**Kick-off memo: gantry palletizing robot with gripper**

Tile factories still stack packs of large tiles by hand, two people to a pack. They want a gantry robot that takes each pack from the packing table and stacks it on a pallet. We expect to sell 40 a year.

**Packs.** Up to 80 kg. The packing line fixes them at 1,050 to 1,120 mm long, 500 to 900 mm wide and up to 120 mm high. They are strapped, with open faces. Their short ends overhang the table by 60 mm and stand 2 kN of squeeze.

**Cell**
- Table and pallet share one centre line, 1,700 mm apart, with a single stack on the pallet.
- A pack's underside lies 320 to 1,150 mm above the floor.
- The label may have to face any of the four sides.
- Three packs a minute over two shifts, each placed within 5 mm.
- Room, with the operator's console: 4.8 x 3.2 m, 4.4 m high.
- Floors may be 25 mm out of level.
- Lift trucks fetch pallets from the long side. Between 1.6 and 1.9 m up, their masts must be kept 0.5 m off the posts. Allow for a 1 kN sideways nudge.

**Delivery.** Lorry loads up to 2.4 m wide; 1,500 kg in all.

**Supply and surroundings.** 380 V three-phase, 5 kW on average; air at 0.6 MPa; abrasive dust.

**Safety and standards**
- Emergency stop to IEC 60204-1, with inputs for the customer's gate, light curtain and outside stop buttons.
- No pack may drop if power or air fails.
- Tool flange to ISO 9409-1, so that customers can fit their own gripper.

**Cost.** Works cost under €20,000.

**Our shop.** We build welded machinery for tile plants. Our largest mill reaches 1.2 m, and 40 a year will not pay for dies or moulds.

## Design

**What the packs and the cell ask**

The pack weighs 785 N. I estimate the ram, wrist and gripper at 190 kg, so the lift carries about 270 kg, or 2.65 kN. With the carriage, about 450 kg travels. The worst blow comes if the control fails and the carriage meets its end stops at full speed.

**One centre line, so no cross axis**

A full gantry has a cross slide. Here table and pallet share a line, so travel, lift and turn are enough. Leaving the slide out saves a motor, a drive, guides and a cable chain, which the cost aim needs.

The rails could lie on the outer beams, 1,370 mm apart. I add two inner beams at 750 mm instead. A plate's sag grows with the cube of its span, so the wide carriage would sag six times as much.

Each inner beam is a 101.6 x 127 x 4 tube, 3,340 mm long. Half the moving weight at mid-span gives 2.2 kN x 3.34 m / 4 = 1.84 kN m, about 28 MPa, and at most 2 mm of sag.

**A ram under a 4.4 m roof**

A telescopic lift would save height but needs a second set of guides. A single ram tops out at 3,094 + 845 = 3,939 mm, so it fits.

The ram is S235 tube, 95 x 140 x 4.8. The end dampers stop the carriage in 18 mm: 0.94² / (2 x 0.018) = 24.5 m/s². The 203 kg of wrist, gripper and pack then put about 9 kN m into the ram at its lower guide block, or 145 MPa in the tube. That is a mean value, and S235 yields at 1.6 times it. The peak has to be worked out from the dampers' force curve before release, and then measured; so has the hold of the lift guides, which then take about 20 kN a block.

**Drives**

- **Lift.** A belt can tear and drop the load, so I use a rack on the ram and a pinion on the carriage. The 7.7 N m servo through a 15:1 worm reducer gives 7.7 x 15 x 0.85 / 0.03 = 3.27 kN against 2.65 kN. Holding takes 2,650 x 0.03 / 15 = 5.3 N m of the motor brake's 16.
- **Lift shaft.** At the 6.6 kN peak the tooth load bends it with about 650 N m. That is about 285 MPa at the keyway of the 30 mm pinion seat and would be about 520 MPa in a 25 mm one. Hence 30 mm, in 42CrMo4.
- **Travel.** A single pinion would pull 290 mm off centre and twist the carriage at every start. One motor therefore turns two pinions through a cross shaft. It gives 4.77 x 10 x 0.85 / 0.03 = 1.35 kN; 450 kg at 1.4 m/s² needs 0.63 kN.
- **Turn.** A 750 W servo, a 20:1 planetary reducer and a 24:120 spur pair give 2.39 x 20 x 5 x 0.85 = 203 N m. A smoothly eased quarter turn in 1.5 s peaks at about 150 N m, on an estimated 35 kg m². The large wheel leaves a 70 mm bore for hoses and cable. A crossed roller bearing takes the tilting load in one row.

Worm reducers waste some power, but they are cheap and let both large motors stand upright. Both are size 75.

**Holding an open-faced pack**

Suction leaks on open faces. Friction alone fails too: two ends x 1,400 N x 0.25 = 700 N, less than the pack's weight. So the fingers press the ends, and thin lips reach 26 mm under them. If two lips carry everything, each bends at 393 N x 38.7 mm / 340 mm³ = 45 MPa in 4.8 mm stainless steel.

Two 63 mm cylinders each close one jaw over 100 mm. The left one pulls 1,680 N at 0.6 MPa, but onto a stop collar that sets the pack's position. The right one is regulated to 1,400 N, which is all that the pack feels. Pilot check valves lock both.

The fingers take lengths from 1,015 to 1,150 mm, and bolt on at three spacings for different widths. Under the valves 144 mm is free for the pack. Apart from the steel fingers and lips, beams and plates are aluminium, because every kilogram is lifted.

**Forty a year without dies**

- Frame and ram are sawn tube and laser-cut plate, welded. Both are too long for the mill, so only their narrow rail seats are ground, and the holes are drilled after welding.
- Shafts are turned and gears hobbed from bar.
- The console's body is 1.5 mm sheet, mostly folded.
- The wrist cover is a rolled shell with a spun cap, in two halves.
- Gripper beams are stock slotted profile.
- Motors, reducers, guides, racks, bearings, pneumatics and all electrical modules are bought. We make no circuit boards.

**Cables, air and stopping**

The 12 mm lift motor cable needs a bend of 7.5 x 12 = 90 mm. The travel chain has a 90 mm radius, and this cable lies in its outer layer, at 91 mm or more. A second chain loops from the carriage into the open head of the ram. At the wrist the hoses lie in loose coils and pass down the spindle.

A stop first brakes the drives and locks the jaws. After 0.5 s the torque, both contactors and the brake relay drop out.

Slow zones protect both ends of travel and lift. Behind them stand elastomer dampers for travel, with 300 J at each end against an estimated 260 J, and hydraulic absorbers of 220 J for the lift. At 0.5 m/s the lift's worst blow is 34 J from the load, about 53 J from the motor and 64 J from the weight over the stroke: 151 J. These sums assume that the motors no longer drive. A failed control may drive on at peak force: 6.6 kN over the lift's 24 mm adds 158 J, and 4 kN over travel's 18 mm adds 72 J, too much for either. Limit switches ahead of the buffers must therefore stop the drives and set the brake without the controller; their distance has to be worked out.

**Building and reaching it**

The frame is welded, its seats finished, and rails and racks set true. The carriage comes down as a unit, and the ram goes up through it. The lift reducer is slid into mesh and dowelled. Wrist, covers, gripper, chains and console follow.

The truck guards bolt on, since with them the frame is 2.81 m wide and would not go on the lorry. The wrist cover comes off in halves. One plug joins console and frame.

**Check against the brief**

- Payload, 80 kg: met for lifting, 3.27 kN against 2.65, and for the lips, 45 MPa against a yield of about 200.
- Pack sizes: met, 1,015 to 1,150 mm long, 450 to 1,000 wide and up to 144 high. The lips need 26 of the 60 mm of overhang.
- Squeeze under 2 kN: met, 1,400 N.
- Distance, 1,700 mm: met. Travel is 2,100 mm, of which about 1,930 is free of the end rails at every height. Turns must be made within 800 mm of the middle.
- Heights, 320 to 1,150 mm: met, 280 to 1,299.
- Four label directions: met, ±180°.
- Three packs a minute: met on paper. Two travels of 2.5 s, four full lift strokes of 3.06 s and two jaw moves of 0.5 s make 18 s; a half turn adds about one. That would leave under a second, but at the higher of table and stack the gripper only has to clear a 120 mm pack. Two of the strokes are thus short, about 1.2 s each at the same acceleration, and the sum is 5 + 6.1 + 2.4 + 1 + 1 = 15.5 s. Life over two shifts isn't shown: fatigue at the lift shaft's keyway and pitting of the C45 pinions are still to be calculated.
- Placing within 5 mm: to be tested. Play in the wrist gears alone is about 1.8 mm at a pack's corner. The other axes' play, the beams' sag and the ram's sway must first be added to it.
- Room: met in work, 4.23 x 2.81 x 3.94 m. With the console's doors at right angles the length is 4.89 m, 0.09 m too much. But it is 4.21 m up to their hinges, and they swing on until they lie flat, at 4.21 + 0.03 = 4.24 m. Where a wall bars that swing, they come off half open, at 4.21 + 0.68 x 0.71 = 4.69 m, once their hinge pins are drawn.
- Floor out of level: met for the frame, whose feet adjust over 130 mm. The console's legs are fixed; steel shims for them, up to 25 mm each, aren't in the model yet and must be added.
- Trucks: distance met, as the guards reach 652 mm from the posts. A nudge at mid-height gives 55 MPa in their tube and about 3.6 kN on each rivet nut. Close to one leg it gives up to twice that, so the hold of the rivet nuts is to be tested.
- Lorry and mass: met, 1.51 m wide without feet and guards, and about 1,100 kg estimated.
- Power: met as an average. Motors and 24 V supply total 4.5 kW before losses and rarely run together at full load.
- Emergency stop: circuit and inputs provided; to be proved on the first machine.
- Power or air failure: brake and check valves provided; to be tested.
- Dust: wipers provided on all guides, oiling on those of travel and lift; life to be tested. The jaw guides have no oil line yet and need one, or grease nipples.
- Tool flange: met, ISO 9409-1 size 160.
- Cost: not costed; bought parts and shop hours must be priced before release. No cross axis, worm reducers, catalogue parts and no dies serve it.

A broken lift drops its load, so a limit set in the lift's drive holds it to 0.5 m/s, though the motor could give 0.625. At that speed the upper lift absorber, which stops the ram on its way down, would take 53 + 83 + 64 = 200 J and have only a tenth in hand. A run up into the lower one would load the pinion to an estimated 8.5 kN, 1.3 times the drive's peak. At 0.5 m/s the absorber takes (53 + 83) x 0.64 + 64 = 151 J. Of the pinion's load, the weight's share stays at 2.65 x 83 / 136 = 1.6 kN. The other 6.9 kN comes from the absorber's oil and falls with the square of the speed, to 4.4 kN. That makes about 6.0 kN, too close to the drive's peak of 6.6 for an estimate, so it has to be reworked with the absorber maker's figures.

Weak spots still open: in the lift chain's 62 mm bend the 8 mm cables are bent to about seven diameters, under their rated 7.5. The chain needs a wider bend, or cables rated for this one, and their life has to be tested. On a stack the lips lie between two packs, and the upper one drops about 5 mm when they are drawn out; this has to be tried with tiles, and the buyer asked whether the packs may drop so far. A 1,200 mm pack does not fit lengthwise.

The gravest of the needs still missed: the model that follows has no direct limit switches against a control that drives on. Where they trip, how much stroke that costs and how they are wired into the safety circuit must be worked out, and the switches added, before its release.

design.py (build123d, millimetres) builds the pieces and their assembly, and ends with product, the parts list, where each made piece names the folder of its shop programs. Its other words: bodies: what moves as one, the first standing still; joins: how the copies of a body hold; joints: a tree, each at 0 in the pose drawn; loops: pins that close a linkage; couples: gears, screws, belts and cables; cables: drawn only; order: each copy with the way it comes from, and how far; show: about six seconds of the product at work; carries: the load of its use; yearly: how many are made in a year; spec: the ratings, loads, sizes and flows of such a product; drives: what moves each axis; tools: tool points with their payload; unit: two parts of one bought reducer or screw; tolerances: datums, sizes and fits that matter, by piece. Part 1 of 5:

FILE: design.py
"""Gantry palletizing robot with gripper: travel X, lift Z, wrist turn C, two air jaws and a console."""
import cmath
import math
from collections import defaultdict
from contextlib import contextmanager
from functools import cache

from build123d import *


UP, DOWN, RIGHT, LEFT, BACK, FRONT = (0, 0, 1), (0, 0, -1), (1, 0, 0), (-1, 0, 0), (0, 1, 0), (0, -1, 0)
BOTH = (-1, 1)
CUT = Mode.SUBTRACT

# Stock sheet and plate
SHEET, T2, T3, T5, T6, T10, T13, T16, T19 = 1.52, 2.28, 3.04, 4.76, 6.35, 9.53, 12.7, 15.88, 19.05

# Metric fasteners, by thread
PITCH = {3: 0.5, 4: 0.7, 5: 0.8, 6: 1, 8: 1.25, 10: 1.5, 12: 1.75, 16: 2, 20: 2.5}
CLEAR = {3: 3.4, 4: 4.5, 5: 5.5, 6: 6.6, 8: 9, 10: 11, 16: 17.5}  # ISO 273
COUNTERBORE = {5: 9.5, 6: 11, 8: 14}
CAP_HEAD = {4: (7, 3), 5: (8.5, 4), 6: (10, 5), 8: (13, 6), 10: (16, 8)}  # ISO 4762: head, key
BUTTON_HEAD = {3: (5.7, 1.65, 2), 4: (7.6, 2.2, 2.5), 5: (9.5, 2.75, 3), 6: (10.5, 3.3, 4)}  # ISO 7380: head, height, key
SUNK_KEY, SUNK_HEAD = {5: 3, 6: 4, 8: 5, 10: 6}, 2.24  # ISO 10642: key; head in diameters
HEX_HEAD = {8: (13, 5.3), 10: (16, 6.4), 16: (24, 10), 20: (30, 12.5)}  # ISO 4017: flats, height
NUT = {5: (8, 4.7), 16: (24, 14.8), 20: (30, 18)}  # ISO 4032
WASHER = {8: (8.4, 16, 1.6), 10: (10.5, 20, 2), 16: (17, 30, 3)}  # ISO 7089
DOWEL, DOWEL_SEAT, CLINCH_HOLE, RIVET_NUT = 8, 7.97, 6.4, (13, 20)

# Frame
TUBE, TUBE_R = 139.7, 6
POST_WALL, BEAM_WALL = 5, 4
POST_X, POST_Y, TOP, POST_FOOT = 1740, 685, 2200, 160
HALF = TUBE / 2
UNDER, BEAM_Z = TOP - TUBE, TOP - HALF
INNER_X, INNER_Y = POST_X - HALF, POST_Y - HALF
END_RAIL_Z = (360, 1628)
BRACE_LEG = 336  # along the centre line
HAND_HOLE, HAND_HOLE_Z = 72, 705
FENCE_HOLE_X, FENCE_HOLE_Z = 40, (1452, 1764, 1978)
SPARE_HOLE_Z = (580, 628)
VENT, RAIL_PORT, BEAM_PORT, BEAM_PORT_SHIFT, BEAM_EXIT_X = 12, 30, 60, 28, -200  # ways for air and cables
BEAM_ACCESS, RAIL_ACCESS_IN = 68, 90  # hand holes where cables and hose turn a corner
FOOT_BOLT_X, FOOT_BOLT_Z, FOOT_SLOT, FOOT_TOP = 30, (215, 408), 130, 430
BASE, BASE_SHIFT, ANCHOR_PITCH = 200, 22, 156
JACK, JACK_L = 20, 200
NUT_PLATE = (96, 280)
LOOP_D, LOOP_REACH, LOOP_SPAN, LOOP_R, LOOP_Z = 57.15, 614, 480, 130, 1544
LOOP_WALL = 2.5
LOOP_PLATE, LOOP_BOLT = (86, 160), 55
REGULATOR_Y, REGULATOR_Z, REGULATOR_SCREW, AIR_PORT, AIR_PORT_Z = -10, 1385, 114, 16, 1545

# Travel axis
RAIL_Y, RAIL_MID, X_RANGE = 375, 80, (-1080, 1020)
RAIL_BEAM = (101.6, 127)
# Frame, carriage and ram are straightened to 0.3 after welding; then their guide seats are faced in one plane and drilled in line.
# One rail of each pair is set to a straightedge, and the other run in from it by the blocks.
RAIL_SEAT_W, SEAT_STOCK = 38.1, 0.45  # the weldments are too long for the mill, so the seats are ground
SEAT_T, RAIL_Z = T13 - SEAT_STOCK, TOP - SEAT_STOCK
STOP_X, STOP_FOOT, STOP_H, STOP_RIB = (-1330, 1490), (110, 88), 80, 70
STOP_BOLTS = [(x, s * 27) for x in (42, 90) for s in BOTH]
STOP_HOLES = [(s * 25, 62) for s in BOTH]
TRAVEL_BUFFER, BUFFER_NOTCH = (43, 38, 8, 12), (18, 28)  # diameter, height, stud; depth and half width of its notch in the deck
# Profile guides by size. Rail: width, height, length, screw, pitch, counterbore depth
RAILS = {30: (28, 26, 2800, 8, 80, 12), 25: (23, 22, 1560, 6, 60, 9), 20: (20, 17.5, 1320, 5, 60, 8.5)}
# Block: width, height, length, ground gap, holes across and along, screw, thread depth
BLOCKS = {30: (60, 42, 92, 6, 40, 40, 8, 11), 25: (70, 36, 78, 5.5, 57, 45, 8, 12), 20: (44, 30, 88, 4.6, 32, 50, 5, 8)}
WIPER, WIPER_SCREW_Z = 4, 15
BLOCK_X, BLOCK_PAD = (-115, 340), (110, 64)
DECK_X, DECK_Y = (-200, 435), 412
DECK_UNDER = RAIL_Z + BLOCKS[30][1] + SEAT_T
DECK = DECK_UNDER + T19
DECK_WINDOW = (-85, 120, -94, 94)
MODULE, PINION_TEETH, PINION_FACE, PINION_HUB, BACKLASH = 3, 20, 30, (45, 18), 0.15
PINION_R, TOOTH_PITCH = MODULE * PINION_TEETH / 2, MODULE * math.pi
RACK, RACK_TEETH, RACK_HOLE_PITCH, RACK_HOLE_Z = 29, {"X": 240, "Z": 120}, 125, 9.5
RACK_L, RACK_LINE = {axis: teeth * TOOTH_PITCH for axis, teeth in RACK_TEETH.items()}, RACK - MODULE
PILLOW_H, PILLOW_BOLTS, PILLOW_Y = 36.5, 105, 235  # UCP205
INSERT_D, INSERT_L, INSERT_BACK, INSERT_FRONT, INSERT_SCREW_Z = 38, 17, 12, 26, 21  # the inner ring of a UC205 insert, and its set screw
SHAFT_X, SHAFT_Z = 273, DECK_UNDER - PILLOW_H
RACK_Y = RAIL_Y - RAIL_BEAM[0] / 2 - T19 - RACK / 2
RACK_MID, RACK_Z = SHAFT_X - 3 * TOOTH_PITCH, SHAFT_Z - PINION_R - RACK_LINE
SHAFT, SLEEVE, SHAFT_PLAY = 25, 28, 0.03
KEY_W, KEY_H, KEY_SEAT, KEY_WAY, KEY_L, LIFT_KEY_L, LONG_KEY_L = 8, 7, 4, 3.3, 28, 40, 56  # DIN 6885
DRIVE_SHAFT, DRIVE_SHOULDER, PINION_SHAFT, COUPLING = 196, 64, 206, (50, 70)
KEY_IN = 17  # from a shaft's end to the middle of its key
# Worm reducer of size 75
WORM_CENTRES, WORM_BACK, WORM_FOOT, WORM_HALF, WORM_FLANGE, WORM_SLEEVE = 75, 86, 119, 56, 136, 120
WORM_FOOT_HOLES = [(a * 45, b * 60) for a in BOTH for b in BOTH]
WORM_PCD, WORM_TAP, WORM_SPIGOT = 115, 14, (95, 3)  # side face of an NMRV075
X_RATIO, Z_RATIO = 10, 15
BRACKET_X, BRACKET_TOP, BRACKET_BASE, BRACKET_H = SHAFT_X + WORM_FOOT, 105, 240, 86
# Servos: square, body, encoder cap, spigot, bolt circle, screw, shaft, shaft length
SERVOS = {"X": (130, 142, 60, 110, 145, 8, 22, 55), "Z": (130, 265, 70, 110, 145, 8, 22, 55), "C": (80, 100, 32, 70, 90, 6, 19, 35)}
SERVO_FLANGE, SERVO_FLUTE = 12, 4
# Their sockets: height on the motor, diameter, reach from the axis
SOCKETS = {"X": {"power": (118, 38, 78), "encoder": (172, 38, 62)},
           "Z": {"power": (135, 38, 88), "brake": (240, 16, 80), "encoder": (298, 38, 56)},
           "C": {"power": (80, 16, 48), "encoder": (116, 16, 42)}}
PLUG_L = {38: 38, 16: 24}
SWITCH_D, SWITCH_L, SWITCH_GAP = 12, 78, 2  # M12 x 1 proximity switches
# Of an axis's three switches the outer ones begin the slow zones at its ends, and the middle one is its limit both ways.
DOG_L, LIMIT_PAST = {"X": 130, "Z": 70}, 1
X_SWITCHES, X_SWITCH_Y = (50, 140, 230), 337

# Cable chains
LINK, LINK_W, LINK_H, LINK_PIN, LINK_PLATE = 55, 76, 42, 10, 4
LINK_BEND = {"X": 36, "Z": 56}  # how far its stops let a link turn
CHAIN_END, CHAIN_END_HOLES = 54, [(42, s * 15) for s in BOTH]
X_CHAIN_R = 90
X_CHAIN_Y, X_CHAIN_FIXED, X_CHAIN_TOW, X_LINKS = 508, -618, -230, 32
TRAY_X, TRAY_W, TRAY_H = (-1790, -545), 124, 28
TRAY_BEARER_X, TRAY_BEARER_W, TRAY_SCREW_Y = (-1520, -720), 38.1, 48
LANES, LAYER = (-19, -6.5, 6.5, 19), 6.5
BUNDLE = {1: (8, 12, 11, 11), -1: (7, 10, 7, 7)}  # diameters by layer and lane: motor and bus cables outside in the loop, encoders and air inside
LIFT_LANES, LIFT_BUNDLE = (-21, -11, 0, 11, 19), (8, 8, 10, 7, 4)
CLAMP_AT, CLAMP, CLAMP_SCREW = 60, (10, 39), 32
CLAMP_HOLES = [(CLAMP_AT, s * CLAMP_SCREW) for s in BOTH]
ARM_BOLTS = [(x, y) for x in (-30, 30) for y in (358, 394)]
Z_CHAIN_FIXED, Z_CHAIN_BEND_Y, Z_CHAIN_FOOT_R, Z_CHAIN_R = -200, -228, 84, 62
Z_LINKS, Z_CHAIN_END = 28, 2570  # the lift chain is a standing loop whose far end is bolted inside the ram
CHAIN_ANCHOR, ANCHOR_SCREWS = (12, 70), [(25, s * 25) for s in BOTH]

# Ram and its housing
RAM_W, RAM_D, RAM_TOP, RAM_HEAD, Z_RANGE = 95.25, 139.7, 2630, 3094, (-175, 845)
RAM_WALL = T5
RAM_HOLE, RAM_HOLE_Z, RAM_HOLE_PITCH, RAM_HOLES = 60, 1321, 144, 11
RAM_RAIL_Y, RAM_RAIL_Z, RAM_SEAT = 50, 2191, (25.4, 9.525 - SEAT_STOCK)
RAM_STOP_Z = (1401, 2822)
RAM_STOP_STEM, RAM_STOP_HEAD, RAM_STOP_REACH, RAM_STOP_SCREW = 56, (24, 100), 60, 15
RAM_PORT_Y, RAM_GLAND_Z, RAM_LEAD_Z, GLAND = -40, (1240, 1278, 1319), 1280, 20
RAM_SPARE_HOLES = [(y, z) for y in (-10, 35) for z in (1325, 1368)]
CHEEK_HOLES = [(-22, 3040), (22, 3040), (0, 2885), (0, 2910)]
# The ram's head is open in front, where the chain's loop runs; the plate that covers it stands on the housing
CHAIN_GUARD_TOP, CHAIN_GUARD_GAP, CHAIN_GUARD_SCREW = 2945, 3, 30
RAM_FLANGE = (130, 256)
RAM_FLANGE_SCREWS = [(a * 42, b * 100) for a in BOTH for b in BOTH]
GUIDE_X, GUIDE_T = RAM_W / 2 + RAM_SEAT[1] + BLOCKS[25][1], T19 - SEAT_STOCK
HOUSING_LEFT, HOUSING_Y, HOUSING_H = -197, 128, 336
HOUSING_SCREW_Z = (96, 176, 256)
LEFT_FOOT_Y, GUIDE_FOOT_Y = (-40, 100), (-111, 111)
OIL_WAY, OIL_LINE, FELT_L, FELT_PRESS, FELT_HOLDER_W = 13, 4, 26, 1, 46
RAM_BLOCK_Z, OIL_HOLE, OIL_HOLE_Z = (54, 288), 25, 127
# The lift's buffers are two shock absorbers, back to back between its guide blocks
ABSORBER_THREAD, ABSORBER_PITCH, ABSORBER_BODY, ABSORBER_STROKE, ABSORBER_ROD = 25, 1.5, 110, 25, 8
ABSORBER_HEEL, ABSORBER_HEX, ABSORBER_CAP = (22, 8), (21, 8), (17, 12)  # across and long
ABSORBER_L = ABSORBER_BODY + ABSORBER_HEX[1] + ABSORBER_STROKE + ABSORBER_CAP[1]
ABSORBER_PROUD, STOP_RELIEF = 24, (120, 8)  # the upper cap over the guide plate, and the lower stop's notch in it
BUFFER_MOUNT, BUFFER_MOUNT_SUNK, ABSORBER_BORE, ABSORBER_TAP = (69.85, 132, 31.75 - SEAT_STOCK), 10, 35, 30
BUFFER_MOUNT_SCREWS, BUFFER_PIN, BUFFER_PIN_SEAT = [(a * 22, b * 50) for a in BOTH for b in BOTH], 10, 9.97
CABLE_WINDOW, CABLE_NOTCH, PINION_WINDOW = (70, 36), (64, 62), 140
RACK_SEAT_W = {"X": T19, "Z": 22.225}  # the racks stand clear of the tubes, so that they can be set true to the rails
RAM_RACK_X = RACK_HOLE_Z - (RAM_W + RACK_SEAT_W["Z"]) / 2
LIFT_X, LIFT_Z = RAM_RACK_X - RACK_LINE - PINION_R, 2407
LIFT_Y = HOUSING_Y + T16 + T19 + WORM_HALF
RAM_RACK_Z = LIFT_Z - 36 * TOOTH_PITCH
LIFT_SHAFT_Y, LIFT_COLLAR = (-186, PINION_FACE / 2, LIFT_Y - WORM_SLEEVE / 2 - 2, LIFT_Y + WORM_SLEEVE / 2 - 1), 38.1
LIFT_SEAT, LIFT_SEAT_Y, LIFT_HUB, SHOULDER_R = 30, -147, 50, 0.8  # the pinion's seat, where it begins, and its hub
LIFT_SHAFT_TAP, PINION_SPACER, SPACER_WINDOW = 20, (34.925, 2), 40
ADAPTER = (-86, 166, -118, 118)
ADAPTER_BOLTS = [(-55, -102), (-55, 102), (143, -70), (143, 70)]
ADAPTER_DOWELS, SETTING_HOLE = [(-20, -102), (143, 0)], 12
FLANGE_UNIT_BOLTS = 99  # UCFT205
Z_SWITCH_X, Z_SWITCHES, SWITCH_BRACKET_Y, SWITCH_BRACKET = 36, (2120, 2170, 2220), 120, (50, 50, 155)
PUMP_Y, PUMP_Z, DISTRIBUTOR_AT, DISTRIBUTOR_L = -45, 2487, (285, -170), 112
DECK_BOX_AT, SENSOR_PORT = (170, 270), (155, 205)

# Wrist
COVER_R, COVER_TOP_R, COVER_Z, COVER_SHOULDER, COVER_TOP, COVER_GAP = 212, 165, 800, 1160, 1215, 16
COVER_SEAM, COVER_BEND_R, COVER_WINDOW, COVER_WINDOW_R = 1145, 8, (110, 156), 12
COVER_TAB, COVER_TAB_Y, COVER_EAR = (60, 156), 172, (40, 184)
COVER_SCREWS, COVER_PORT, COVER_PORT_D = [(s * 18, -114) for s in BOTH], (80, RAM_PORT_Y), 25
RAM_FOOT = COVER_TOP - SHEET
SPINDLE_FLANGE, SPINDLE_PCD, SPINDLE_RECESS, TOOL_PIN = (200, 16), 160, (100, 8), 10  # ISO 9409-1-160-6-M10
TOOL_PIN_SEAT, PLATE_BORE, CENTRING_RING = 9.97, 90, (12, 7.8)
PILOT_PLAY, MILLED_PLAY = 0.04, 0.12  # in a turned or reamed seat, and in a milled one
SPINDLE_BORE, SPINDLE_NECK, SPINDLE_H, WHEEL_PCD = 70, 130, 75, 95
RING, RING_Z, SEAL = (120, 180, 25), 45, (130, 160, 12)  # crossed roller ring RB12025 and DIN 3760 seal
RING_TOP = RING_Z + RING[2]
RING_HOUSING_D, RING_HOUSING_H, RING_PCD = 226, 34, 204
RING_POCKET, RING_RECESS = 21, 3  # in housing and base; the 1 mm left between them lets the screws squeeze the outer ring
RING_RECESS_D = RING[1] + MILLED_PLAY
C_MODULE, C_PINION_TEETH, C_WHEEL_TEETH, C_RATIO = 2, 24, 120, 20
C_CENTRES = C_MODULE * (C_PINION_TEETH + C_WHEEL_TEETH) / 2
WHEEL_HUB, WHEEL_FACE, WHEEL_RECESS, C_PINION_FACE, C_SHAFT, C_KEY = (134, 17), 20, 6, 24, 20, (6, 2.8)
WRIST_BASE_R, WRIST_BASE_BACK, WRIST_BASE_Y, WRIST_BASE_BORE = 203, 120, 150, 164
WEB_W, WEB_Y, WEB_WINDOW, WRIST_PORT = 120, 128, (60, 200), 80
SPACER_D, SPACER_H, SPACER_SPIGOT, SPACER_TAP = 18, 35, (12, 8), 18
THICK_WASHER = (8.4, 21, 4)  # DIN 7349
SPACERS = [(x, s * y) for x, y in ((128, 72), (178, 58)) for s in BOTH]
SHELF_X, SHELF_Y, HOME_AT, HOME_HOLE = 68, 88, (82, -62), 16
SHELF_TOOLING = [(88, s * 25) for s in BOTH]  # tooling holes
PLANET_D, PLANET_L, PLANET_SPIGOT, PLANET_PCD, PLANET_COLLAR = 80, 118, 60, 70, 18

# Gripper
BEAM, BEAM_L, BEAM_Y, BEAM_TOP, BEAM_CAP = 50, 1360, 125, 756, 4
SLOT, SLOT_LIP, SLOT_ROOM, SLOT_DEPTH, SLOT_BAR = 8.4, 3.5, 16.5, 13.5, (15.875, 7.938)  # 8 mm T-slot
BEAM_BORE, BEAM_VOID = 10, 8
GRIPPER_PLATE = (424, 2 * BEAM_Y + BEAM)
PLATE_SCREW_X, BEAM_STUD_X = (-180, -60, 60, 180), 535
FLANGE_Z = BEAM_TOP + T19
WHEEL_Z = FLANGE_Z + RING_TOP
WRIST_BASE_Z = WHEEL_Z - RING_RECESS
WEB_H = RAM_FOOT - T16 - T13 - WRIST_BASE_Z - T16
SHELF_Z = WRIST_BASE_Z + T16 + SPACER_H
JAW_OPEN, JAW_STROKE, JAW_SHUT = 645, 100, {-1: 0, 1: 82}  # how far each jaw stands closed
JAW_BEAM_L, JAW_BEAM_Z, JAW_BEAM_BORE = 980, 568, 28
JAW_PLATE, JAW_BLOCK_IN = (104, 320), 34
JAW_PLATE_TOP = BEAM_TOP - BEAM - BLOCKS[20][1]
HANGER_W, HANGER_Z, HANGER_EAR, HANGER_SCREW_Y, HANGER_TOP_SCREW_Y = 356, 528, 22, (-150, -50, 50, 150), (-85, -40, 40, 85)
CLEAT, CLEAT_ROW_Z, CLEAT_SCREWS = (63.5, 200, 38.1), 632, [(x, y) for x in (-26, 8) for y in (-62, 0, 62)]
FINGER_W, FINGER_Y, FINGER_TOP, FINGER_SCREW, FINGER_LOW_Z = 125, 385, 622, 34, 494
FINGER_HOLE, FINGER_HOLE_Z = 12, (480, 517, 554, 591)
NARROW_FINGER_Y = (220, 300)  # where the fingers stand for narrow packs
LIP_BLOCK, LIP_REACH, LIP_SCREW, STUD_L, STUD_IN = (50.8, 90, 63.5), 26, 28, 190, 24
FINGER_Z = JAW_BEAM_Z - BEAM - LIP_BLOCK[2]
CYLINDER, CYLINDER_X, CYLINDER_Z, CYLINDER_PORTS = 78, (8, 157), 691, (41, 133)
CYLINDER_BORE, PISTON_ROD, CYLINDER_BOLTS, ROD_OUT, PUSH_ROD = 63, 20, 56.5, 127, 380  # bolt pattern, rod and ports of ISO 15552
STOP_COLLAR, COLLAR_SCREW = (42, 11), (14.5, 5)
MOUNT_W, MOUNT_Z = 180, 640
MOUNT_SCREW_Y = (-60, -30, 0, 30, 60)
MANIFOLD, MANIFOLD_AT, VALVE_SCREW, VALVE_SHIFT = (100, 52, 24), (-104, 70), 42, 16
GRIPPER_BOX_AT, EYE_AT, EYE_SCREW = (-104, -72), (115, -72), 14
BOX_SOCKETS, BOX_PITCH = {"Junction box": 10, "Gripper box": 8}, 18

# Console
CON_X, CON_D, CON_W, CON_LEG, CON_TOP, CON_FRONT, CON_LEDGE = 1985, 360, 1400, 145, 1220, 1118, 35
CON_SLOPE = math.degrees(math.atan2(CON_TOP - CON_FRONT, CON_D - CON_LEDGE))
CON_INSIDE = CON_W - 2 * SHEET
DOOR_Z, JAMB, DOOR_GAP, DOOR_DEPTH = (188, 1090), 40, 3, 18
DOOR_W, DOOR_H, DOOR_MID = CON_W / 2 - JAMB - 1.5 * DOOR_GAP, DOOR_Z[1] - DOOR_Z[0] - 2 * DOOR_GAP, sum(DOOR_Z) / 2
LOCK_Y, LOCK_Z = 70, 390
HINGE_Z, DOOR_SWING = 330, 185
DOOR_STOP_W, GASKET, GASKET_GAP, MEETING_STRIP = 36, (12, 6), 4, (40, 860)
LEG_TOP, LEG_FOOT = 105, 55
GRILLE, GRILLE_AT, GRILLE_HOLE = (196, 176), (167, 920), (170, 150)
DESK, DESK_MID = (540, 230), 171
DESK_SCREWS = [(x, s * 106) for x in (-260, 260) for s in BOTH]
SCREEN, SCREEN_AT, SCREEN_HOLE, SCREEN_GLASS = (204, 170), (-140, -5), (176, 142), (160, 112)
SCREEN_SCREWS = [(a * 95, b * 78) for a in BOTH for b in BOTH]
BUTTON_HOLE = 22.5  # IEC 60947-5-1
START_AT, STOP_AT, RESET_AT, SELECTOR_AT = [(18, 38), (62, 38)], (118, 8), (150, 55), [(-12, -66), (68, -66)]
BACK_PLATE, BACK_PLATE_STUDS, STANDOFF = (1160, 720), [(a * 560, b * 340) for a in BOTH for b in BOTH], (18, 20)
DIN_RAILS, DIN_L, DIN_SCREW, DUCT_Y, DUCT_L, DUCT = [(-275, 250), (275, 250), (-275, 0)], 500, 230, 130, 1100, 60
DUCT_SCREWS = (-510, 10, 510)
# Modules on the rails: place, then width, height and depth
MODULES = {"Main breaker": ([(-475, 250)], (54, 85, 75)), "Control breaker": ([(-400, 250)], (36, 85, 70)),
           "Power supply": ([(-300, 250)], (85, 124, 125)), "Controller": ([(-150, 250)], (150, 90, 85)),
           "Relay bank": ([(125, 250)], (100, 80, 70)), "Safety relay": ([(225, 250)], (45, 100, 114)),
           "Contactor": ([(325, 250), (425, 250)], (64, 85, 95)), "Brake relay": ([(475, 250)], (22, 100, 114)),
           "Terminal row": ([(-275, 0)], (300, 50, 48))}
# Units screwed to the back plate: place, then width, height and depth
UNITS = {"Mains filter": ([(50, -50)], (70, 190, 70)), "Servo drive": ([(275, -50), (400, -50), (525, -50)], (90, 190, 180))}
# The braking resistor hangs outside on the console's back, with its terminal box over a port
RESISTOR, RESISTOR_BOX, RESISTOR_TUBE, RESISTOR_EAR, RESISTOR_SLOT = (486, 92, 120), 80, (65, 55), 18, (6, 90)
RESISTOR_AT, RESISTOR_PORT, RESISTOR_TERMINALS = (610, DOOR_MID + DUCT_Y), 36, 40
RESISTOR_SCREWS = [(-(RESISTOR_BOX + RESISTOR_EAR) / 2, 0), (RESISTOR[0] - (RESISTOR_BOX - RESISTOR_EAR) / 2, 0)]
EARTH_AT, DESK_EARTH_AT, FLOOR_EARTH_AT, DOOR_EARTH_AT, POST_EARTH_Z = (480, -320), (220, -20), (250, 600), (580, 300), 565
UNIT_SCREW, INLET_AT, INLET_HOLE, INLET_SCREW = 104, (110, 330), 56, 30
MAIN_SWITCH_AT, MAIN_SWITCH_L, GUARD_SOCKET_AT, GUARD_SOCKET_L = (255, 700), 60, [(165, 480), (205, 480)], 24
TRUNK_AT, TRUNK_HOLE, TRUNK_SCREWS = (110, HAND_HOLE_Z), (74, 86), (65, 110)  # heavy-duty connector of size 32 B
TRUNK_SOCKET, TRUNK_INSERT, TRUNK_HOOD, HOOD_SCREW = (90, 124, 30), 15, (82, 94, 94), 54
CONDUIT, CONDUIT_R, CONDUIT_Y = (67, 58), 170, 1010


# ---------------------------------------------------------------- features

def on(point, z=UP, x=None):
    """The place at a point, with its z and x directions."""
    return Location(Plane(origin=point, x_dir=x, z_dir=z))


def level(spots, z):
    return [(x, y, z) for x, y in spots]


def ring(pcd, count, start=0, centre=(0, 0)):
    turns = [math.radians(start + 360 * k / count) for k in range(count)]
    return [(centre[0] + pcd / 2 * math.cos(t), centre[1] + pcd / 2 * math.sin(t)) for t in turns]


def corners(dx, dy, centre=(0, 0)):
    return [(centre[0] + a * dx / 2, centre[1] + b * dy / 2) for a in BOTH for b in BOTH]


def patch(x0, x1, y0, y1, mode=Mode.ADD, r=0):
    with Locations(((x0 + x1) / 2, (y0 + y1) / 2)):
        if r:
            RectangleRounded(abs(x1 - x0), abs(y1 - y0), r, mode=mode)
        else:
            Rectangle(abs(x1 - x0), abs(y1 - y0), mode=mode)


def discs(spots, d, mode=CUT):
    with Locations(*spots):
        Circle(d / 2, mode=mode)


def block(x0, x1, y0, y1, z0, z1, mode=Mode.ADD):
    with Locations(((x0 + x1) / 2, (y0 + y1) / 2, (z0 + z1) / 2)):
        Box(abs(x1 - x0), abs(y1 - y0), abs(z1 - z0), mode=mode)


def rod(d, start, end, at=(0, 0, 0), way=UP, mode=Mode.ADD):
    with Locations(on(at, way) * Pos(0, 0, (start + end) / 2)):
        Cylinder(d / 2, abs(end - start), mode=mode)


def holes(points, way, d, depth):
    """Holes from points on a face that looks along way."""
    with Locations(*[on(p, way) * Pos(0, 0, -depth / 2) for p in points]):
        Cylinder(d / 2, depth, mode=CUT)


def pointed(points, way, d, depth):
    """Blind holes that end in a drill's point."""
    holes(points, way, d, depth)
    with Locations(*[on(p, way) * Pos(0, 0, -depth - 0.15 * d) for p in points]):
        Cone(0, d / 2, 0.3 * d, mode=CUT)


def blind_taps(points, way, m, depth):
    pointed(points, way, round(m - PITCH[m], 1), depth + 3 * PITCH[m])
    holes(points, way, m, depth)


def counterbored(points, way, m, through, depth):
    holes(points, way, CLEAR[m], through)
    holes(points, way, COUNTERBORE[m], depth)


def countersunk(points, way, m, through):
    holes(points, way, CLEAR[m], through)
    depth = (SUNK_HEAD - 1) * m / 2
    with Locations(*[on(p, way) * Pos(0, 0, -depth / 2) for p in points]):
        Cone(m / 2, SUNK_HEAD * m / 2, depth, mode=CUT)


def tube_section(w, h, wall):
    with BuildSketch() as section:
        RectangleRounded(w, h, TUBE_R)
        RectangleRounded(w - 2 * wall, h - 2 * wall, TUBE_R - wall, mode=CUT)
    return section.sketch


def mitred_tube(length):
    """Frame tube along x, mitred at both ends; its long side is -y."""
    extrude(Plane.YZ * tube_section(TUBE, TUBE, BEAM_WALL), amount=length / 2 + TUBE, both=True)
    for s in BOTH:
        split(bisect_by=Plane(origin=(s * length / 2, 0, 0), z_dir=(-s, -1, 0)))


def half_section(profile):
    """The section of a turned piece from (diameter, z) or (diameter, z, chamfer) corners."""
    with BuildSketch(Plane.XZ) as section:
        with BuildLine():
            Polyline(*[(d / 2, z) for d, z in chamfered(profile)], close=True)
        make_face()
    return section.sketch


def chamfered(profile):
    points = []
    for k, (d, z, *edge) in enumerate(profile):
        if not edge:
            points.append((d, z))
            continue
        for other in (profile[k - 1], profile[(k + 1) % len(profile)]):
            run = math.hypot((other[0] - d) / 2, other[1] - z)
            points.append((d + (other[0] - d) * edge[0] / run, z + (other[1] - z) * edge[0] / run))
    return points


def folded_section(outside, t, r):
    """The section of a folded sheet, from its outside corners taken clockwise."""
    points = [complex(*p) for p in outside]
    inward = [(b - a) / abs(b - a) * -1j for a, b in zip(points, points[1:])]
    pairs = zip(inward[:1] + inward, inward + inward[-1:])
    inside = [p + t * (m + n) / (1 + (m / n).real) for p, (m, n) in zip(points, pairs)]
    inside = [(p.real, p.imag) for p in inside]
    with BuildSketch() as section:
        with BuildLine():
            FilletPolyline(*outside, radius=r + t)
            FilletPolyline(*inside, radius=r)
            Line(outside[0], inside[0])
            Line(outside[-1], inside[-1])
        make_face()
    return section.sketch


def gear_outline(module, teeth):
    """Involute teeth of 20 degrees, the first on +x."""
    pitch_r, pressure = module * teeth / 2, math.radians(20)
    base_r, tip_r, root_r = pitch_r * math.cos(pressure), pitch_r + module, pitch_r - 1.25 * module

    def flank(r, side, turn):
        roll = math.acos(min(base_r / r, 1))
        half = (math.pi * module / 2 - BACKLASH) / (2 * pitch_r) + math.tan(pressure) - pressure - math.tan(roll) + roll
        return r * math.cos(turn + side * half), r * math.sin(turn + side * half)

    low, step = max(base_r, root_r), 2 * math.pi / teeth
    edges = []
    for k in range(teeth):
        for side in BOTH:
            edges.append(Edge.make_three_point_arc(*[flank(r, side, k * step) for r in (low, (low + tip_r) / 2, tip_r)]))
            if low > root_r:
                edges.append(Edge.make_line(flank(root_r, side, k * step), flank(low, side, k * step)))
        edges.append(Edge.make_three_point_arc(*[flank(tip_r, side, k * step) for side in (-1, 0, 1)]))
        edges.append(Edge.make_line(flank(root_r, 1, k * step), flank(root_r, -1, (k + 1) * step)))
    return Face(Wire(edges))


def key_outline(length, width=KEY_W):
    with BuildSketch() as outline:
        SlotOverall(length, width)
    return outline.sketch


def key_place(d, z):
    """Where a key lies on a shaft along z: on its +x side."""
    return on((d / 2 - KEY_SEAT, 0, z), RIGHT, UP)


def key_seats(seats):
    for d, z, length in seats:
        extrude(key_place(d, z) * key_outline(length), amount=KEY_H, mode=CUT)


def keyed_bore(d, start, end, width=KEY_W, depth=KEY_WAY):
    rod(d, start, end, mode=CUT)
    block(0, d / 2 + depth, -width / 2, width / 2, start, end, CUT)


def rail_holes(size):
    length, pitch = RAILS[size][2], RAILS[size][4]
    return [pitch / 2 - length / 2 + pitch * k for k in range(length // pitch)]


def rack_holes(axis):
    count = int(RACK_L[axis] / RACK_HOLE_PITCH)
    return [RACK_HOLE_PITCH * (k - (count - 1) / 2) for k in range(count)]


def rack_dowels(axis):
    return [s * (rack_holes(axis)[-1] - RACK_HOLE_PITCH / 2) for s in BOTH]


def box_ports(name):
    columns = BOX_SOCKETS[name] // 2
    return [(BOX_PITCH * (k - (columns - 1) / 2), y) for y in (-11, 11) for k in range(columns)]


def box_screws(name):
    return [(s * (box_ports(name)[-1][0] + 16), 0) for s in BOTH]


def block_holes(size, centre=(0, 0)):
    return corners(BLOCKS[size][5], BLOCKS[size][4], centre)


# ---------------------------------------------------------------- frame

LOOP_BOLT_Z = [LOOP_Z + k * LOOP_SPAN + s * LOOP_BOLT for k in (0, 1) for s in BOTH]
FOOT_BOLTS = [(s * FOOT_BOLT_X, z) for s in BOTH for z in FOOT_BOLT_Z]


@cache
def make_post(hand):
    """Its outer faces are -y and hand * x; z = 0 is the floor."""
    with BuildPart() as post:
        extrude(Plane.XY.offset(POST_FOOT) * tube_section(TUBE, TUBE, POST_WALL), amount=UNDER - POST_FOOT)
        inner, outer = (-hand, 0, 0), (hand, 0, 0)
        holes([(0, -HALF, HAND_HOLE_Z)], FRONT, HAND_HOLE, TUBE)
        holes([(x, -HALF, z) for x, z in FOOT_BOLTS], FRONT, CLEAR[16], POST_WALL)
        holes([(hand * HALF, y, z) for y, z in FOOT_BOLTS], outer, CLEAR[16], POST_WALL)
        holes([(0, -HALF, z) for z in LOOP_BOLT_Z[:3]], FRONT, RIVET_NUT[0], POST_WALL)
        holes([(hand * FENCE_HOLE_X, HALF, z) for z in FENCE_HOLE_Z], BACK, 8, POST_WALL)
        holes([(0, HALF, z) for z in END_RAIL_Z], BACK, RAIL_PORT, POST_WALL)
        holes([(-hand * HALF, 0, UNDER - BRACE_LEG)], inner, VENT, POST_WALL)
        if hand > 0:
            holes([(-HALF, REGULATOR_Y, REGULATOR_Z + s * REGULATOR_SCREW) for s in BOTH], inner, 5, POST_WALL)
            holes([(-HALF, REGULATOR_Y, AIR_PORT_Z)], inner, AIR_PORT, POST_WALL)
        else:
            holes([(HALF, 0, z) for z in SPARE_HOLE_Z], inner, 10, POST_WALL)
    return post.part


@cache
def make_long_beam(rear):
    with BuildPart() as beam:
        mitred_tube(2 * POST_X)
        holes([(s * POST_X, -HALF, LOOP_BOLT_Z[3] - BEAM_Z) for s in BOTH], FRONT, RIVET_NUT[0], BEAM_WALL)
        if rear:  # the cables come up from the post and leave toward the chain
            holes([(BEAM_PORT_SHIFT - POST_X, -BEAM_PORT_SHIFT, -HALF)], DOWN, BEAM_PORT, BEAM_WALL)
            holes([(BEAM_PORT_SHIFT - POST_X, -BEAM_PORT_SHIFT, HALF)], UP, BEAM_ACCESS, BEAM_WALL)
            holes([(-BEAM_EXIT_X, HALF, 0)], BACK, HAND_HOLE, BEAM_WALL)
    return beam.part


@cache
def make_end_beam():
    with BuildPart() as beam:
        mitred_tube(2 * POST_Y)
        holes([(s * RAIL_Y, HALF, 0) for s in BOTH], BACK, VENT, BEAM_WALL)
    return beam.part


@cache
def make_end_rail():
    with BuildPart() as rail:
        extrude(Plane.YZ * tube_section(TUBE, TUBE, BEAM_WALL), amount=INNER_Y, both=True)
        holes([(s * (INNER_Y - RAIL_ACCESS_IN), 0, -HALF) for s in BOTH], DOWN, HAND_HOLE, BEAM_WALL)
    return rail.part


@cache
def make_knee_brace():
    with BuildPart() as brace:
        mitred_tube(BRACE_LEG * math.sqrt(2))
    return brace.part


@cache
def make_rail_beam():
    with BuildPart() as beam:
        extrude(Plane.YZ * tube_section(*RAIL_BEAM, BEAM_WALL), amount=INNER_X, both=True)
    return beam.part


def tapped_bar(length, width, t, m, along):
    with BuildPart() as bar:
        with BuildSketch():
            Rectangle(length, width)
            discs([(x, 0) for x in along], m)
        extrude(amount=t)
    return bar.part


@cache
def make_rail_seat():
    return tapped_bar(RAILS[30][2], RAIL_SEAT_W, SEAT_T, 8, rail_holes(30))


@cache
def make_rack_seat(axis):
    with BuildPart() as seat:
        add(tapped_bar(round(RACK_L[axis]), RACK_SEAT_W[axis], T19, 8, rack_holes(axis)))
        holes([(x, 0, T19) for x in rack_dowels(axis)], UP, DOWEL_SEAT, T19)
    return seat.part


@cache
def make_switch_dog(axis):
    with BuildPart() as dog:
        block(-DOG_L[axis] / 2, DOG_L[axis] / 2, -T13 / 2, T13 / 2, 0, T19)
    return dog.part


BEARER_Y = (RAIL_Y + RAIL_BEAM[0] / 2 - 20, INNER_Y)


@cache
def make_tray_bearer():
    middle = sum(BEARER_Y) / 2
    return tapped_bar(BEARER_Y[1] - BEARER_Y[0], TRAY_BEARER_W, T13, 6, [X_CHAIN_Y - middle + s * TRAY_SCREW_Y for s in BOTH])


TRAY_NUTS = [(X_CHAIN_FIXED + x - TRAY_X[1], y) for x, y in CHAIN_END_HOLES + CLAMP_HOLES]
TRAY_SCREWS = [(x - TRAY_X[1], s * TRAY_SCREW_Y) for x in TRAY_BEARER_X for s in BOTH]


@cache
def make_chain_tray():
    w = TRAY_W / 2
    with BuildPart() as tray:
        extrude(Plane.YZ * folded_section([(w, TRAY_H), (w, 0), (-w, 0), (-w, TRAY_H)], T2, T2), amount=TRAY_X[1] - TRAY_X[0], dir=LEFT)
        holes(level(TRAY_SCREWS, T2), UP, CLEAR[6], T2)
        holes(level(TRAY_NUTS, T2), UP, CLINCH_HOLE, T2)
    return tray.part


@cache
def make_nut_plate():
    with BuildPart() as plate:
        with BuildSketch():
            patch(-NUT_PLATE[0] / 2, NUT_PLATE[0] / 2, 0, NUT_PLATE[1])
            discs([(x, z - POST_FOOT) for x, z in FOOT_BOLTS], 16)
        extrude(amount=T16)
    return plate.part


@cache
def make_jack_plate():
    """It closes a post's foot beside the nut plates, which lie toward +x and -y."""
    inside = HALF - POST_WALL
    with BuildPart() as plate:
        with BuildSketch():
            patch(-inside, inside - T16, T16 - inside, inside, r=4)
            discs([(0, 0)], JACK)
        extrude(amount=T16)
    return plate.part


@cache
def make_foot_plate(lap):
    """A slotted cheek of a foot; the front one laps the side one's edge."""
    with BuildPart() as plate:
        with BuildSketch():
            patch(-HALF, HALF + lap, T13, FOOT_TOP)
            with Locations(*[(x, z - FOOT_SLOT / 2) for x, z in FOOT_BOLTS]):
                SlotCenterToCenter(FOOT_SLOT, CLEAR[16], rotation=90, mode=CUT)
        extrude(amount=T10)
    return plate.part


@cache
def make_base_plate():
    """The post stands over its -x, +y corner."""
    with BuildPart() as plate:
        with BuildSketch():
            RectangleRounded(BASE, BASE, 10)
            discs([(x, y) for x, y in corners(ANCHOR_PITCH, ANCHOR_PITCH) if x > 0 or y < 0], CLEAR[16])  # for three M16 floor anchors
        extrude(amount=T13)
    return plate.part


@cache
def make_loop_guard():
    with BuildPart() as loop:
        with BuildLine() as path:
            FilletPolyline((0, 0), (LOOP_REACH, 0), (LOOP_REACH, LOOP_SPAN), (0, LOOP_SPAN), radius=LOOP_R)
        with BuildSketch(Plane.YZ):
            Circle(LOOP_D / 2)
            Circle(LOOP_D / 2 - LOOP_WALL, mode=CUT)
        sweep(path=path.line)
    return loop.part


@cache
def make_loop_plate():
    with BuildPart() as plate:
        with BuildSketch():
            RectangleRounded(*LOOP_PLATE, 4)
            discs([(0, -LOOP_BOLT), (0, 0), (0, LOOP_BOLT)], CLEAR[10])  # the middle one vents the tube
        extrude(amount=T10)
    return plate.part


def stop_plate(hole):
    with BuildPart() as plate:
        with BuildSketch():
            patch(0, STOP_FOOT[0], -STOP_FOOT[1] / 2, STOP_FOOT[1] / 2)
            discs(STOP_BOLTS, hole)
        extrude(amount=T13)
    return plate.part


@cache
def make_stop_pad():
    return stop_plate(10)


@cache
def make_stop_foot():
    return stop_plate(CLEAR[10])


@cache
def make_stop_face():
    with BuildPart() as face:
        with BuildSketch() as outline:
            patch(-STOP_FOOT[1] / 2, STOP_FOOT[1] / 2, 0, STOP_H)
            fillet(outline.vertices().group_by(Axis.Y)[-1], 5)
            discs(STOP_HOLES, 13)
        extrude(amount=T13)
    return face.part


@cache
def make_stop_rib():
    with BuildPart() as rib:
        with BuildSketch():
            Polygon((0, 0), (STOP_RIB, 0), (STOP_RIB, 6), (6, STOP_RIB), (0, STOP_RIB), align=None)
        extrude(amount=T10)
    return rib.part


# ---------------------------------------------------------------- carriage

PAD_SPOTS = [(x, s * RAIL_Y) for s in BOTH for x in BLOCK_X]
PILLOW_SPOTS = corners(PILLOW_BOLTS, 2 * PILLOW_Y, (SHAFT_X, 0))
HOUSING_FEET = [(HOUSING_LEFT + T19 / 2, y) for y in LEFT_FOOT_Y] + [(GUIDE_X + T19 / 2, y) for y in GUIDE_FOOT_Y]
RISER_SPOTS = [(y, Z_CHAIN_FIXED + x) for x, y in CHAIN_END_HOLES]
SWITCH_BRACKET_SPOTS = [(s * 14, 32) for s in BOTH]
DISTRIBUTOR_SCREWS = [(s * (DISTRIBUTOR_L / 2 - 8), 0) for s in BOTH]
X_FELT_SPOTS = [(SHAFT_X, s * RACK_Y) for s in BOTH]
PUMP_SCREWS = [(s * 58, 20) for s in BOTH]
HOUSING_SCREWS = [(x + T19 / 2, z) for x in (HOUSING_LEFT, GUIDE_X) for z in HOUSING_SCREW_Z]
RAM_BLOCK_SCREWS = [(s * RAM_RAIL_Y + b, z + a) for s in BOTH for z in RAM_BLOCK_Z for a, b in block_holes(25)]
ABSORBER_SEAT = BUFFER_MOUNT[1] / 2 - ABSORBER_BORE
BUFFER_MOUNT_AT = (0, HOUSING_H + ABSORBER_PROUD - ABSORBER_L - ABSORBER_SEAT)
LIFT_AT = (LIFT_X, LIFT_Z - DECK)
FLANGE_UNIT_SPOTS = [(LIFT_X, LIFT_AT[1] + s * FLANGE_UNIT_BOLTS / 2) for s in BOTH]
Z_CHAIN_Z = DECK + T19 + LINK_H / 2


def shifted(spots, by):
    return [(x + by[0], y + by[1]) for x, y in spots]


SIDE_TAPS = shifted(PUMP_SCREWS, (PUMP_Y, PUMP_Z - DECK))


@cache
def make_carriage_plate():
    with BuildPart() as plate:
        with BuildSketch():
            patch(*DECK_X, -DECK_Y, DECK_Y, r=6)
            patch(BRACKET_X, DECK_X[1], -BRACKET_BASE - 20, BRACKET_BASE + 20, CUT)
            patch(SHAFT_X - WORM_BACK - 6, DECK_X[1], -WORM_HALF - 10, WORM_HALF + 10, CUT, 10)  # round the reducer
            patch(*DECK_WINDOW, CUT, 10)
            for x in DECK_X:
                for s in BOTH:
                    patch(x - BUFFER_NOTCH[0], x + BUFFER_NOTCH[0], s * (RAIL_Y - BUFFER_NOTCH[1]), s * (DECK_Y + 10), CUT, 3)
            discs([p for spot in PAD_SPOTS for p in block_holes(30, spot)], CLEAR[8])
            discs(ARM_BOLTS, CLEAR[6])
            discs(PILLOW_SPOTS, 10)
            discs(PAD_SPOTS, OIL_WAY)
            discs(X_FELT_SPOTS, OIL_HOLE)
            discs([SENSOR_PORT], RAIL_PORT)
            discs(HOUSING_FEET, CLEAR[10])
            discs([(x, X_SWITCH_Y) for x in X_SWITCHES], SWITCH_D)
            discs(RISER_SPOTS + shifted(DISTRIBUTOR_SCREWS, DISTRIBUTOR_AT) + shifted(box_screws("Junction box"), DECK_BOX_AT), 5)
            discs(shifted(SWITCH_BRACKET_SPOTS, (Z_SWITCH_X, SWITCH_BRACKET_Y)), 6)
        extrude(amount=T19)
        for x, way in zip(DECK_X, (LEFT, RIGHT)):
            blind_taps([(x - way[0] * BUFFER_NOTCH[0], s * RAIL_Y, T19 / 2) for s in BOTH], way, 8, 16)
    return plate.part


@cache
def make_block_pad():
    with BuildPart() as pad:
        with BuildSketch():
            Rectangle(*BLOCK_PAD)
            discs(block_holes(30), CLEAR[8])
            discs([(0, 0)], OIL_WAY)
        extrude(amount=SEAT_T)
    return pad.part

@cache
def make_reducer_bracket():
    """Its origin is level with the cross shaft; the slots let the reducer follow the shaft."""
    high, low = DECK - SHAFT_Z, DECK_UNDER - SHAFT_Z - 10
    half = [(BRACKET_TOP, -BRACKET_H), (BRACKET_BASE, low), (BRACKET_BASE, high), (BRACKET_TOP, BRACKET_H)]
    with BuildPart() as bracket:
        with BuildSketch():
            Polygon(*half, *[(-x, y) for x, y in half[::-1]], align=None)
            with Locations(*WORM_FOOT_HOLES):
                SlotCenterToCenter(4, CLEAR[10], rotation=90, mode=CUT)
        extrude(amount=T10)
    return bracket.part


@cache
def make_chain_arm():
    with BuildPart() as arm:
        with BuildSketch() as outline:
            patch(-45, 45, ARM_BOLTS[0][1] - 14, X_CHAIN_Y + LINK_W / 2)
            patch(X_CHAIN_TOW + 30, 45, X_CHAIN_Y - LINK_W / 2, X_CHAIN_Y + LINK_W / 2)
            fillet(outline.vertices(), 6)
            discs(ARM_BOLTS, 6)
            discs(shifted(CHAIN_END_HOLES + CLAMP_HOLES, (X_CHAIN_TOW, X_CHAIN_Y)), 5)
        extrude(amount=T6)
    return arm.part


@cache
def make_chain_riser():
    with BuildPart() as riser:
        with BuildSketch():
            patch(14, CHAIN_END, -LINK_W / 2, LINK_W / 2, r=3)
            discs(CHAIN_END_HOLES, CLEAR[5])
        extrude(amount=T19)
    return riser.part


@cache
def make_chain_anchor():
    """It carries the lift chain's end and its cable clamp on the ram's back wall."""
    with BuildPart() as anchor:
        with BuildSketch():
            patch(*CHAIN_ANCHOR, -LINK_W / 2 - 2, LINK_W / 2 + 2, r=3)
            discs(CHAIN_END_HOLES + CLAMP_HOLES, 5)
            discs(ANCHOR_SCREWS, 8)
        extrude(amount=T19)
    return anchor.part


RAM_HOLE_ROW = [RAM_HOLE_Z + k * RAM_HOLE_PITCH for k in range(RAM_HOLES)]
CHAIN_GUARD_Y = -RAM_D / 2 - CHAIN_GUARD_GAP
CHAIN_GUARD_FOOT = RAM_HOLE_ROW[-2] - RAM_HOLE_PITCH / 2
CHAIN_GUARD_SCREWS = [(s * CHAIN_GUARD_SCREW, CHAIN_GUARD_FOOT + T19 / 2 - DECK) for s in BOTH]


@cache
def make_chain_guard():
    with BuildPart() as guard:
        with BuildSketch():
            patch(-RAM_W / 2, RAM_W / 2, 0, CHAIN_GUARD_TOP - CHAIN_GUARD_FOOT, r=4)
            discs([(0, z - CHAIN_GUARD_FOOT) for z in RAM_HOLE_ROW[-2:]], RAM_HOLE)
        extrude(amount=T5)
    return guard.part


@cache
def make_chain_guard_foot():
    with BuildPart() as foot:
        with BuildSketch():
            patch(-CHAIN_GUARD_SCREW - 10, CHAIN_GUARD_SCREW + 10, -HOUSING_Y, CHAIN_GUARD_Y - T5)
        extrude(amount=T19)
        blind_taps([(x, -HOUSING_Y, T19 / 2) for x, _ in CHAIN_GUARD_SCREWS], FRONT, 8, 16)
    return foot.part


@cache
def make_felt_holder():
    """It holds an oil felt over the lift pinion."""
    with BuildPart() as holder:
        with BuildSketch():
            patch(HOUSING_LEFT + T19 - LIFT_X, FELT_HOLDER_W / 2, -FELT_HOLDER_W / 2, FELT_HOLDER_W / 2)
            discs([(0, 0)], OIL_HOLE)
        extrude(amount=T10)
    return holder.part


def housing_edge_taps(feet):
    for s in BOTH:
        blind_taps([(s * HOUSING_Y, z, T19 / 2) for z in HOUSING_SCREW_Z], (s, 0, 0), 8, 16)
    blind_taps([(y, 0, T19 / 2) for y in feet], FRONT, 10, 20)


@cache
def make_guide_plate():
    """The housing's right wall, which carries the four lift blocks and the buffer mount on its ground face, z = 0. Its edges are the ram's last stops."""
    width, depth = STOP_RELIEF
    with BuildPart() as plate:
        with BuildSketch():
            patch(-HOUSING_Y, HOUSING_Y, 0, HOUSING_H)
            patch(-width / 2, width / 2, -2 * depth, depth, CUT, depth)
            discs([(s * RAM_RAIL_Y, OIL_HOLE_Z) for s in BOTH], OIL_HOLE)
        extrude(amount=GUIDE_T)
        counterbored(level(RAM_BLOCK_SCREWS, GUIDE_T), UP, 8, GUIDE_T, 8.5)
        housing_edge_taps(GUIDE_FOOT_Y)
        blind_taps(level(shifted(BUFFER_MOUNT_SCREWS, BUFFER_MOUNT_AT), 0), DOWN, 8, 11)
        pointed([(*BUFFER_MOUNT_AT, 0)], DOWN, BUFFER_PIN, 13)
    return plate.part


@cache
def make_buffer_mount():
    """A shock absorber is screwed home on the flat floor of each bore; a dowel passes its blow to the guide plate."""
    width, length, t = BUFFER_MOUNT
    with BuildPart() as mount:
        block(-width / 2, width / 2, -length / 2, length / 2, 0, t)
        for s in BOTH:
            mouth, way = [(0, s * length / 2, t / 2)], (0, s, 0)
            holes(mouth, way, ABSORBER_THREAD - ABSORBER_PITCH, ABSORBER_BORE)
            holes(mouth, way, ABSORBER_THREAD, ABSORBER_TAP)
        counterbored(level(BUFFER_MOUNT_SCREWS, t), UP, 8, t, BUFFER_MOUNT_SUNK)
        holes([(0, 0, t)], UP, BUFFER_PIN_SEAT, t)
    return mount.part


@cache
def make_housing_side():
    with BuildPart() as plate:
        with BuildSketch():
            patch(-HOUSING_Y, HOUSING_Y, 0, HOUSING_H)
            patch(-HOUSING_Y - 20, CABLE_NOTCH[0] - HOUSING_Y, -20, CABLE_NOTCH[1], CUT, 12)
            discs(SIDE_TAPS, 6)
        extrude(amount=T19)
        housing_edge_taps(LEFT_FOOT_Y)
    return plate.part


@cache
def make_housing_front():
    with BuildPart() as plate:
        with BuildSketch():
            patch(HOUSING_LEFT, GUIDE_X + T19, 0, HOUSING_H)
            with Locations((0, Z_CHAIN_Z - DECK)):
                RectangleRounded(*CABLE_WINDOW, 10, mode=CUT)
            discs([LIFT_AT], SPACER_WINDOW)
            discs(FLANGE_UNIT_SPOTS, 10)
        extrude(amount=T16)
        counterbored(level(HOUSING_SCREWS + CHAIN_GUARD_SCREWS, T16), UP, 8, T16, 8.5)
    return plate.part


@cache
def make_housing_back():
    with BuildPart() as plate:
        with BuildSketch():
            patch(HOUSING_LEFT, GUIDE_X + T19, 0, HOUSING_H)
            discs([LIFT_AT], PINION_WINDOW)
            discs(shifted(ADAPTER_BOLTS, LIFT_AT), 10)
            discs(shifted(ADAPTER_DOWELS, LIFT_AT), DOWEL_SEAT)
        extrude(amount=T16)
        counterbored(level(HOUSING_SCREWS, 0), DOWN, 8, T16, 8.5)
    return plate.part


@cache
def make_reducer_plate():
    """Centres the lift reducer. It is slid to set the mesh and then dowelled; the flange bearing goes on afterwards and follows the shaft."""
    with BuildPart() as plate:
        with BuildSketch():
            patch(*ADAPTER, r=10)
            discs([(0, 0)], WORM_SPIGOT[0])
            discs(ring(WORM_PCD, 4, 45), CLEAR[8])
            discs(ADAPTER_BOLTS, SETTING_HOLE)
            discs(ADAPTER_DOWELS, DOWEL)
        extrude(amount=T19)
    return plate.part


@cache
def make_switch_bracket():
    width, foot, drop = SWITCH_BRACKET
    with BuildPart() as bracket:
        extrude(Plane.YZ * folded_section([(0, -drop), (0, 0), (foot, 0)], T5, T5), amount=width / 2, both=True)
        holes(level(SWITCH_BRACKET_SPOTS, 0), UP, CLEAR[6], T5)
        holes([(0, 0, z - DECK_UNDER) for z in Z_SWITCHES], FRONT, SWITCH_D, T5)
    return bracket.part


JOURNAL, SLEEVE_JOURNAL, LIFT_JOURNAL = SHAFT - SHAFT_PLAY, SLEEVE - SHAFT_PLAY, LIFT_SEAT - SHAFT_PLAY
DRIVE_SHAFT_PROFILE = [(0, -DRIVE_SHAFT / 2), (JOURNAL, -DRIVE_SHAFT / 2, 1), (JOURNAL, -DRIVE_SHOULDER), (SLEEVE_JOURNAL, -DRIVE_SHOULDER, 0.5),
                       (SLEEVE_JOURNAL, DRIVE_SHOULDER, 0.5), (JOURNAL, DRIVE_SHOULDER), (JOURNAL, DRIVE_SHAFT / 2, 1), (0, DRIVE_SHAFT / 2)]
DRIVE_SHAFT_KEYS = [(SHAFT, KEY_IN - DRIVE_SHAFT / 2, KEY_L), (SLEEVE, 0, LONG_KEY_L), (SHAFT, DRIVE_SHAFT / 2 - KEY_IN, KEY_L)]
PINION_SHAFT_PROFILE = [(0, 0), (JOURNAL, 0, 1), (JOURNAL, PINION_SHAFT, 1), (0, PINION_SHAFT)]
PINION_SHAFT_KEYS = [(SHAFT, KEY_IN, KEY_L), (SHAFT, PINION_SHAFT - KEY_IN, KEY_L)]
LIFT_SHAFT_PROFILE = [(0, LIFT_SHAFT_Y[0]), (JOURNAL, LIFT_SHAFT_Y[0], 1), (JOURNAL, LIFT_SEAT_Y), (LIFT_JOURNAL, LIFT_SEAT_Y, 1),
                      (LIFT_JOURNAL, LIFT_SHAFT_Y[1]), (LIFT_COLLAR, LIFT_SHAFT_Y[1], 0.5),
                      (LIFT_COLLAR, LIFT_SHAFT_Y[2], 0.5), (SLEEVE_JOURNAL, LIFT_SHAFT_Y[2]), (SLEEVE_JOURNAL, LIFT_SHAFT_Y[3], 1), (0, LIFT_SHAFT_Y[3])]
LIFT_SHOULDERS = [(JOURNAL, LIFT_SEAT_Y), (LIFT_JOURNAL, LIFT_SHAFT_Y[1]), (SLEEVE_JOURNAL, LIFT_SHAFT_Y[2])]
LIFT_SHAFT_KEYS = [(LIFT_SEAT, -PINION_HUB[1] / 2, LIFT_KEY_L), (SLEEVE, LIFT_Y, LONG_KEY_L)]


@cache
def make_drive_shaft():
    with BuildPart() as shaft:
        revolve(half_section(DRIVE_SHAFT_PROFILE), Axis.Z)
        key_seats(DRIVE_SHAFT_KEYS)
    return shaft.part


@cache
def make_pinion_shaft():
    with BuildPart() as shaft:
        revolve(half_section(PINION_SHAFT_PROFILE), Axis.Z)
        key_seats(PINION_SHAFT_KEYS)
    return shaft.part


@cache
def make_lift_shaft():
    with BuildPart() as shaft:
        revolve(half_section(LIFT_SHAFT_PROFILE), Axis.Z)
        fillet([shaft.edges().sort_by_distance((0, d / 2, z))[0] for d, z in LIFT_SHOULDERS], SHOULDER_R)
        key_seats(LIFT_SHAFT_KEYS)
        blind_taps([(0, 0, LIFT_SHAFT_Y[0])], DOWN, 10, LIFT_SHAFT_TAP)
    return shaft.part


PINION_SPACER_L = HOUSING_Y + T16 + INSERT_L - INSERT_BACK - PINION_FACE / 2 - PINION_HUB[1]


@cache
def make_pinion_spacer():
    """The shaft's end screw clamps bearing, spacer and pinion against the collar."""
    d, wall = PINION_SPACER
    with BuildPart() as spacer:
        with BuildSketch():
            Circle(d / 2)
            Circle(d / 2 - wall, mode=CUT)
        extrude(amount=PINION_SPACER_L)
    return spacer.part


PINION_L = PINION_FACE + PINION_HUB[1]
PINION_SCREW_Z = PINION_FACE + PINION_HUB[1] / 2
PINION_TIP = MODULE * (PINION_TEETH + 2)


def pinion_profile(bore, hub):
    return [(bore, 0, 1), (PINION_TIP, 0), (PINION_TIP, PINION_FACE), (hub, PINION_FACE), (hub, PINION_L, 1), (bore, PINION_L, 1)]


PINION_PROFILE, LIFT_PINION_PROFILE = pinion_profile(SHAFT, PINION_HUB[0]), pinion_profile(LIFT_SEAT, LIFT_HUB)


def cut_teeth(module, teeth, start, end):
    with BuildSketch(mode=Mode.PRIVATE) as gaps:
        Circle(module * (teeth / 2 + 2))
        add(gear_outline(module, teeth), mode=CUT)
    extrude(Plane.XY.offset(start) * gaps.sketch, amount=end - start, dir=UP, mode=CUT)


def keyed_pinion(bore, hub):
    with BuildPart() as pinion:
        revolve(half_section(pinion_profile(bore, hub)), Axis.Z)
        cut_teeth(MODULE, PINION_TEETH, 0, PINION_FACE)
        keyed_bore(bore, 0, PINION_L)
        holes([(0, hub / 2, PINION_SCREW_Z)], BACK, 8, hub / 2)
    return pinion.part


@cache
def make_rack_pinion():
    return keyed_pinion(SHAFT, PINION_HUB[0])


@cache
def make_lift_pinion():
    return keyed_pinion(LIFT_SEAT, LIFT_HUB)
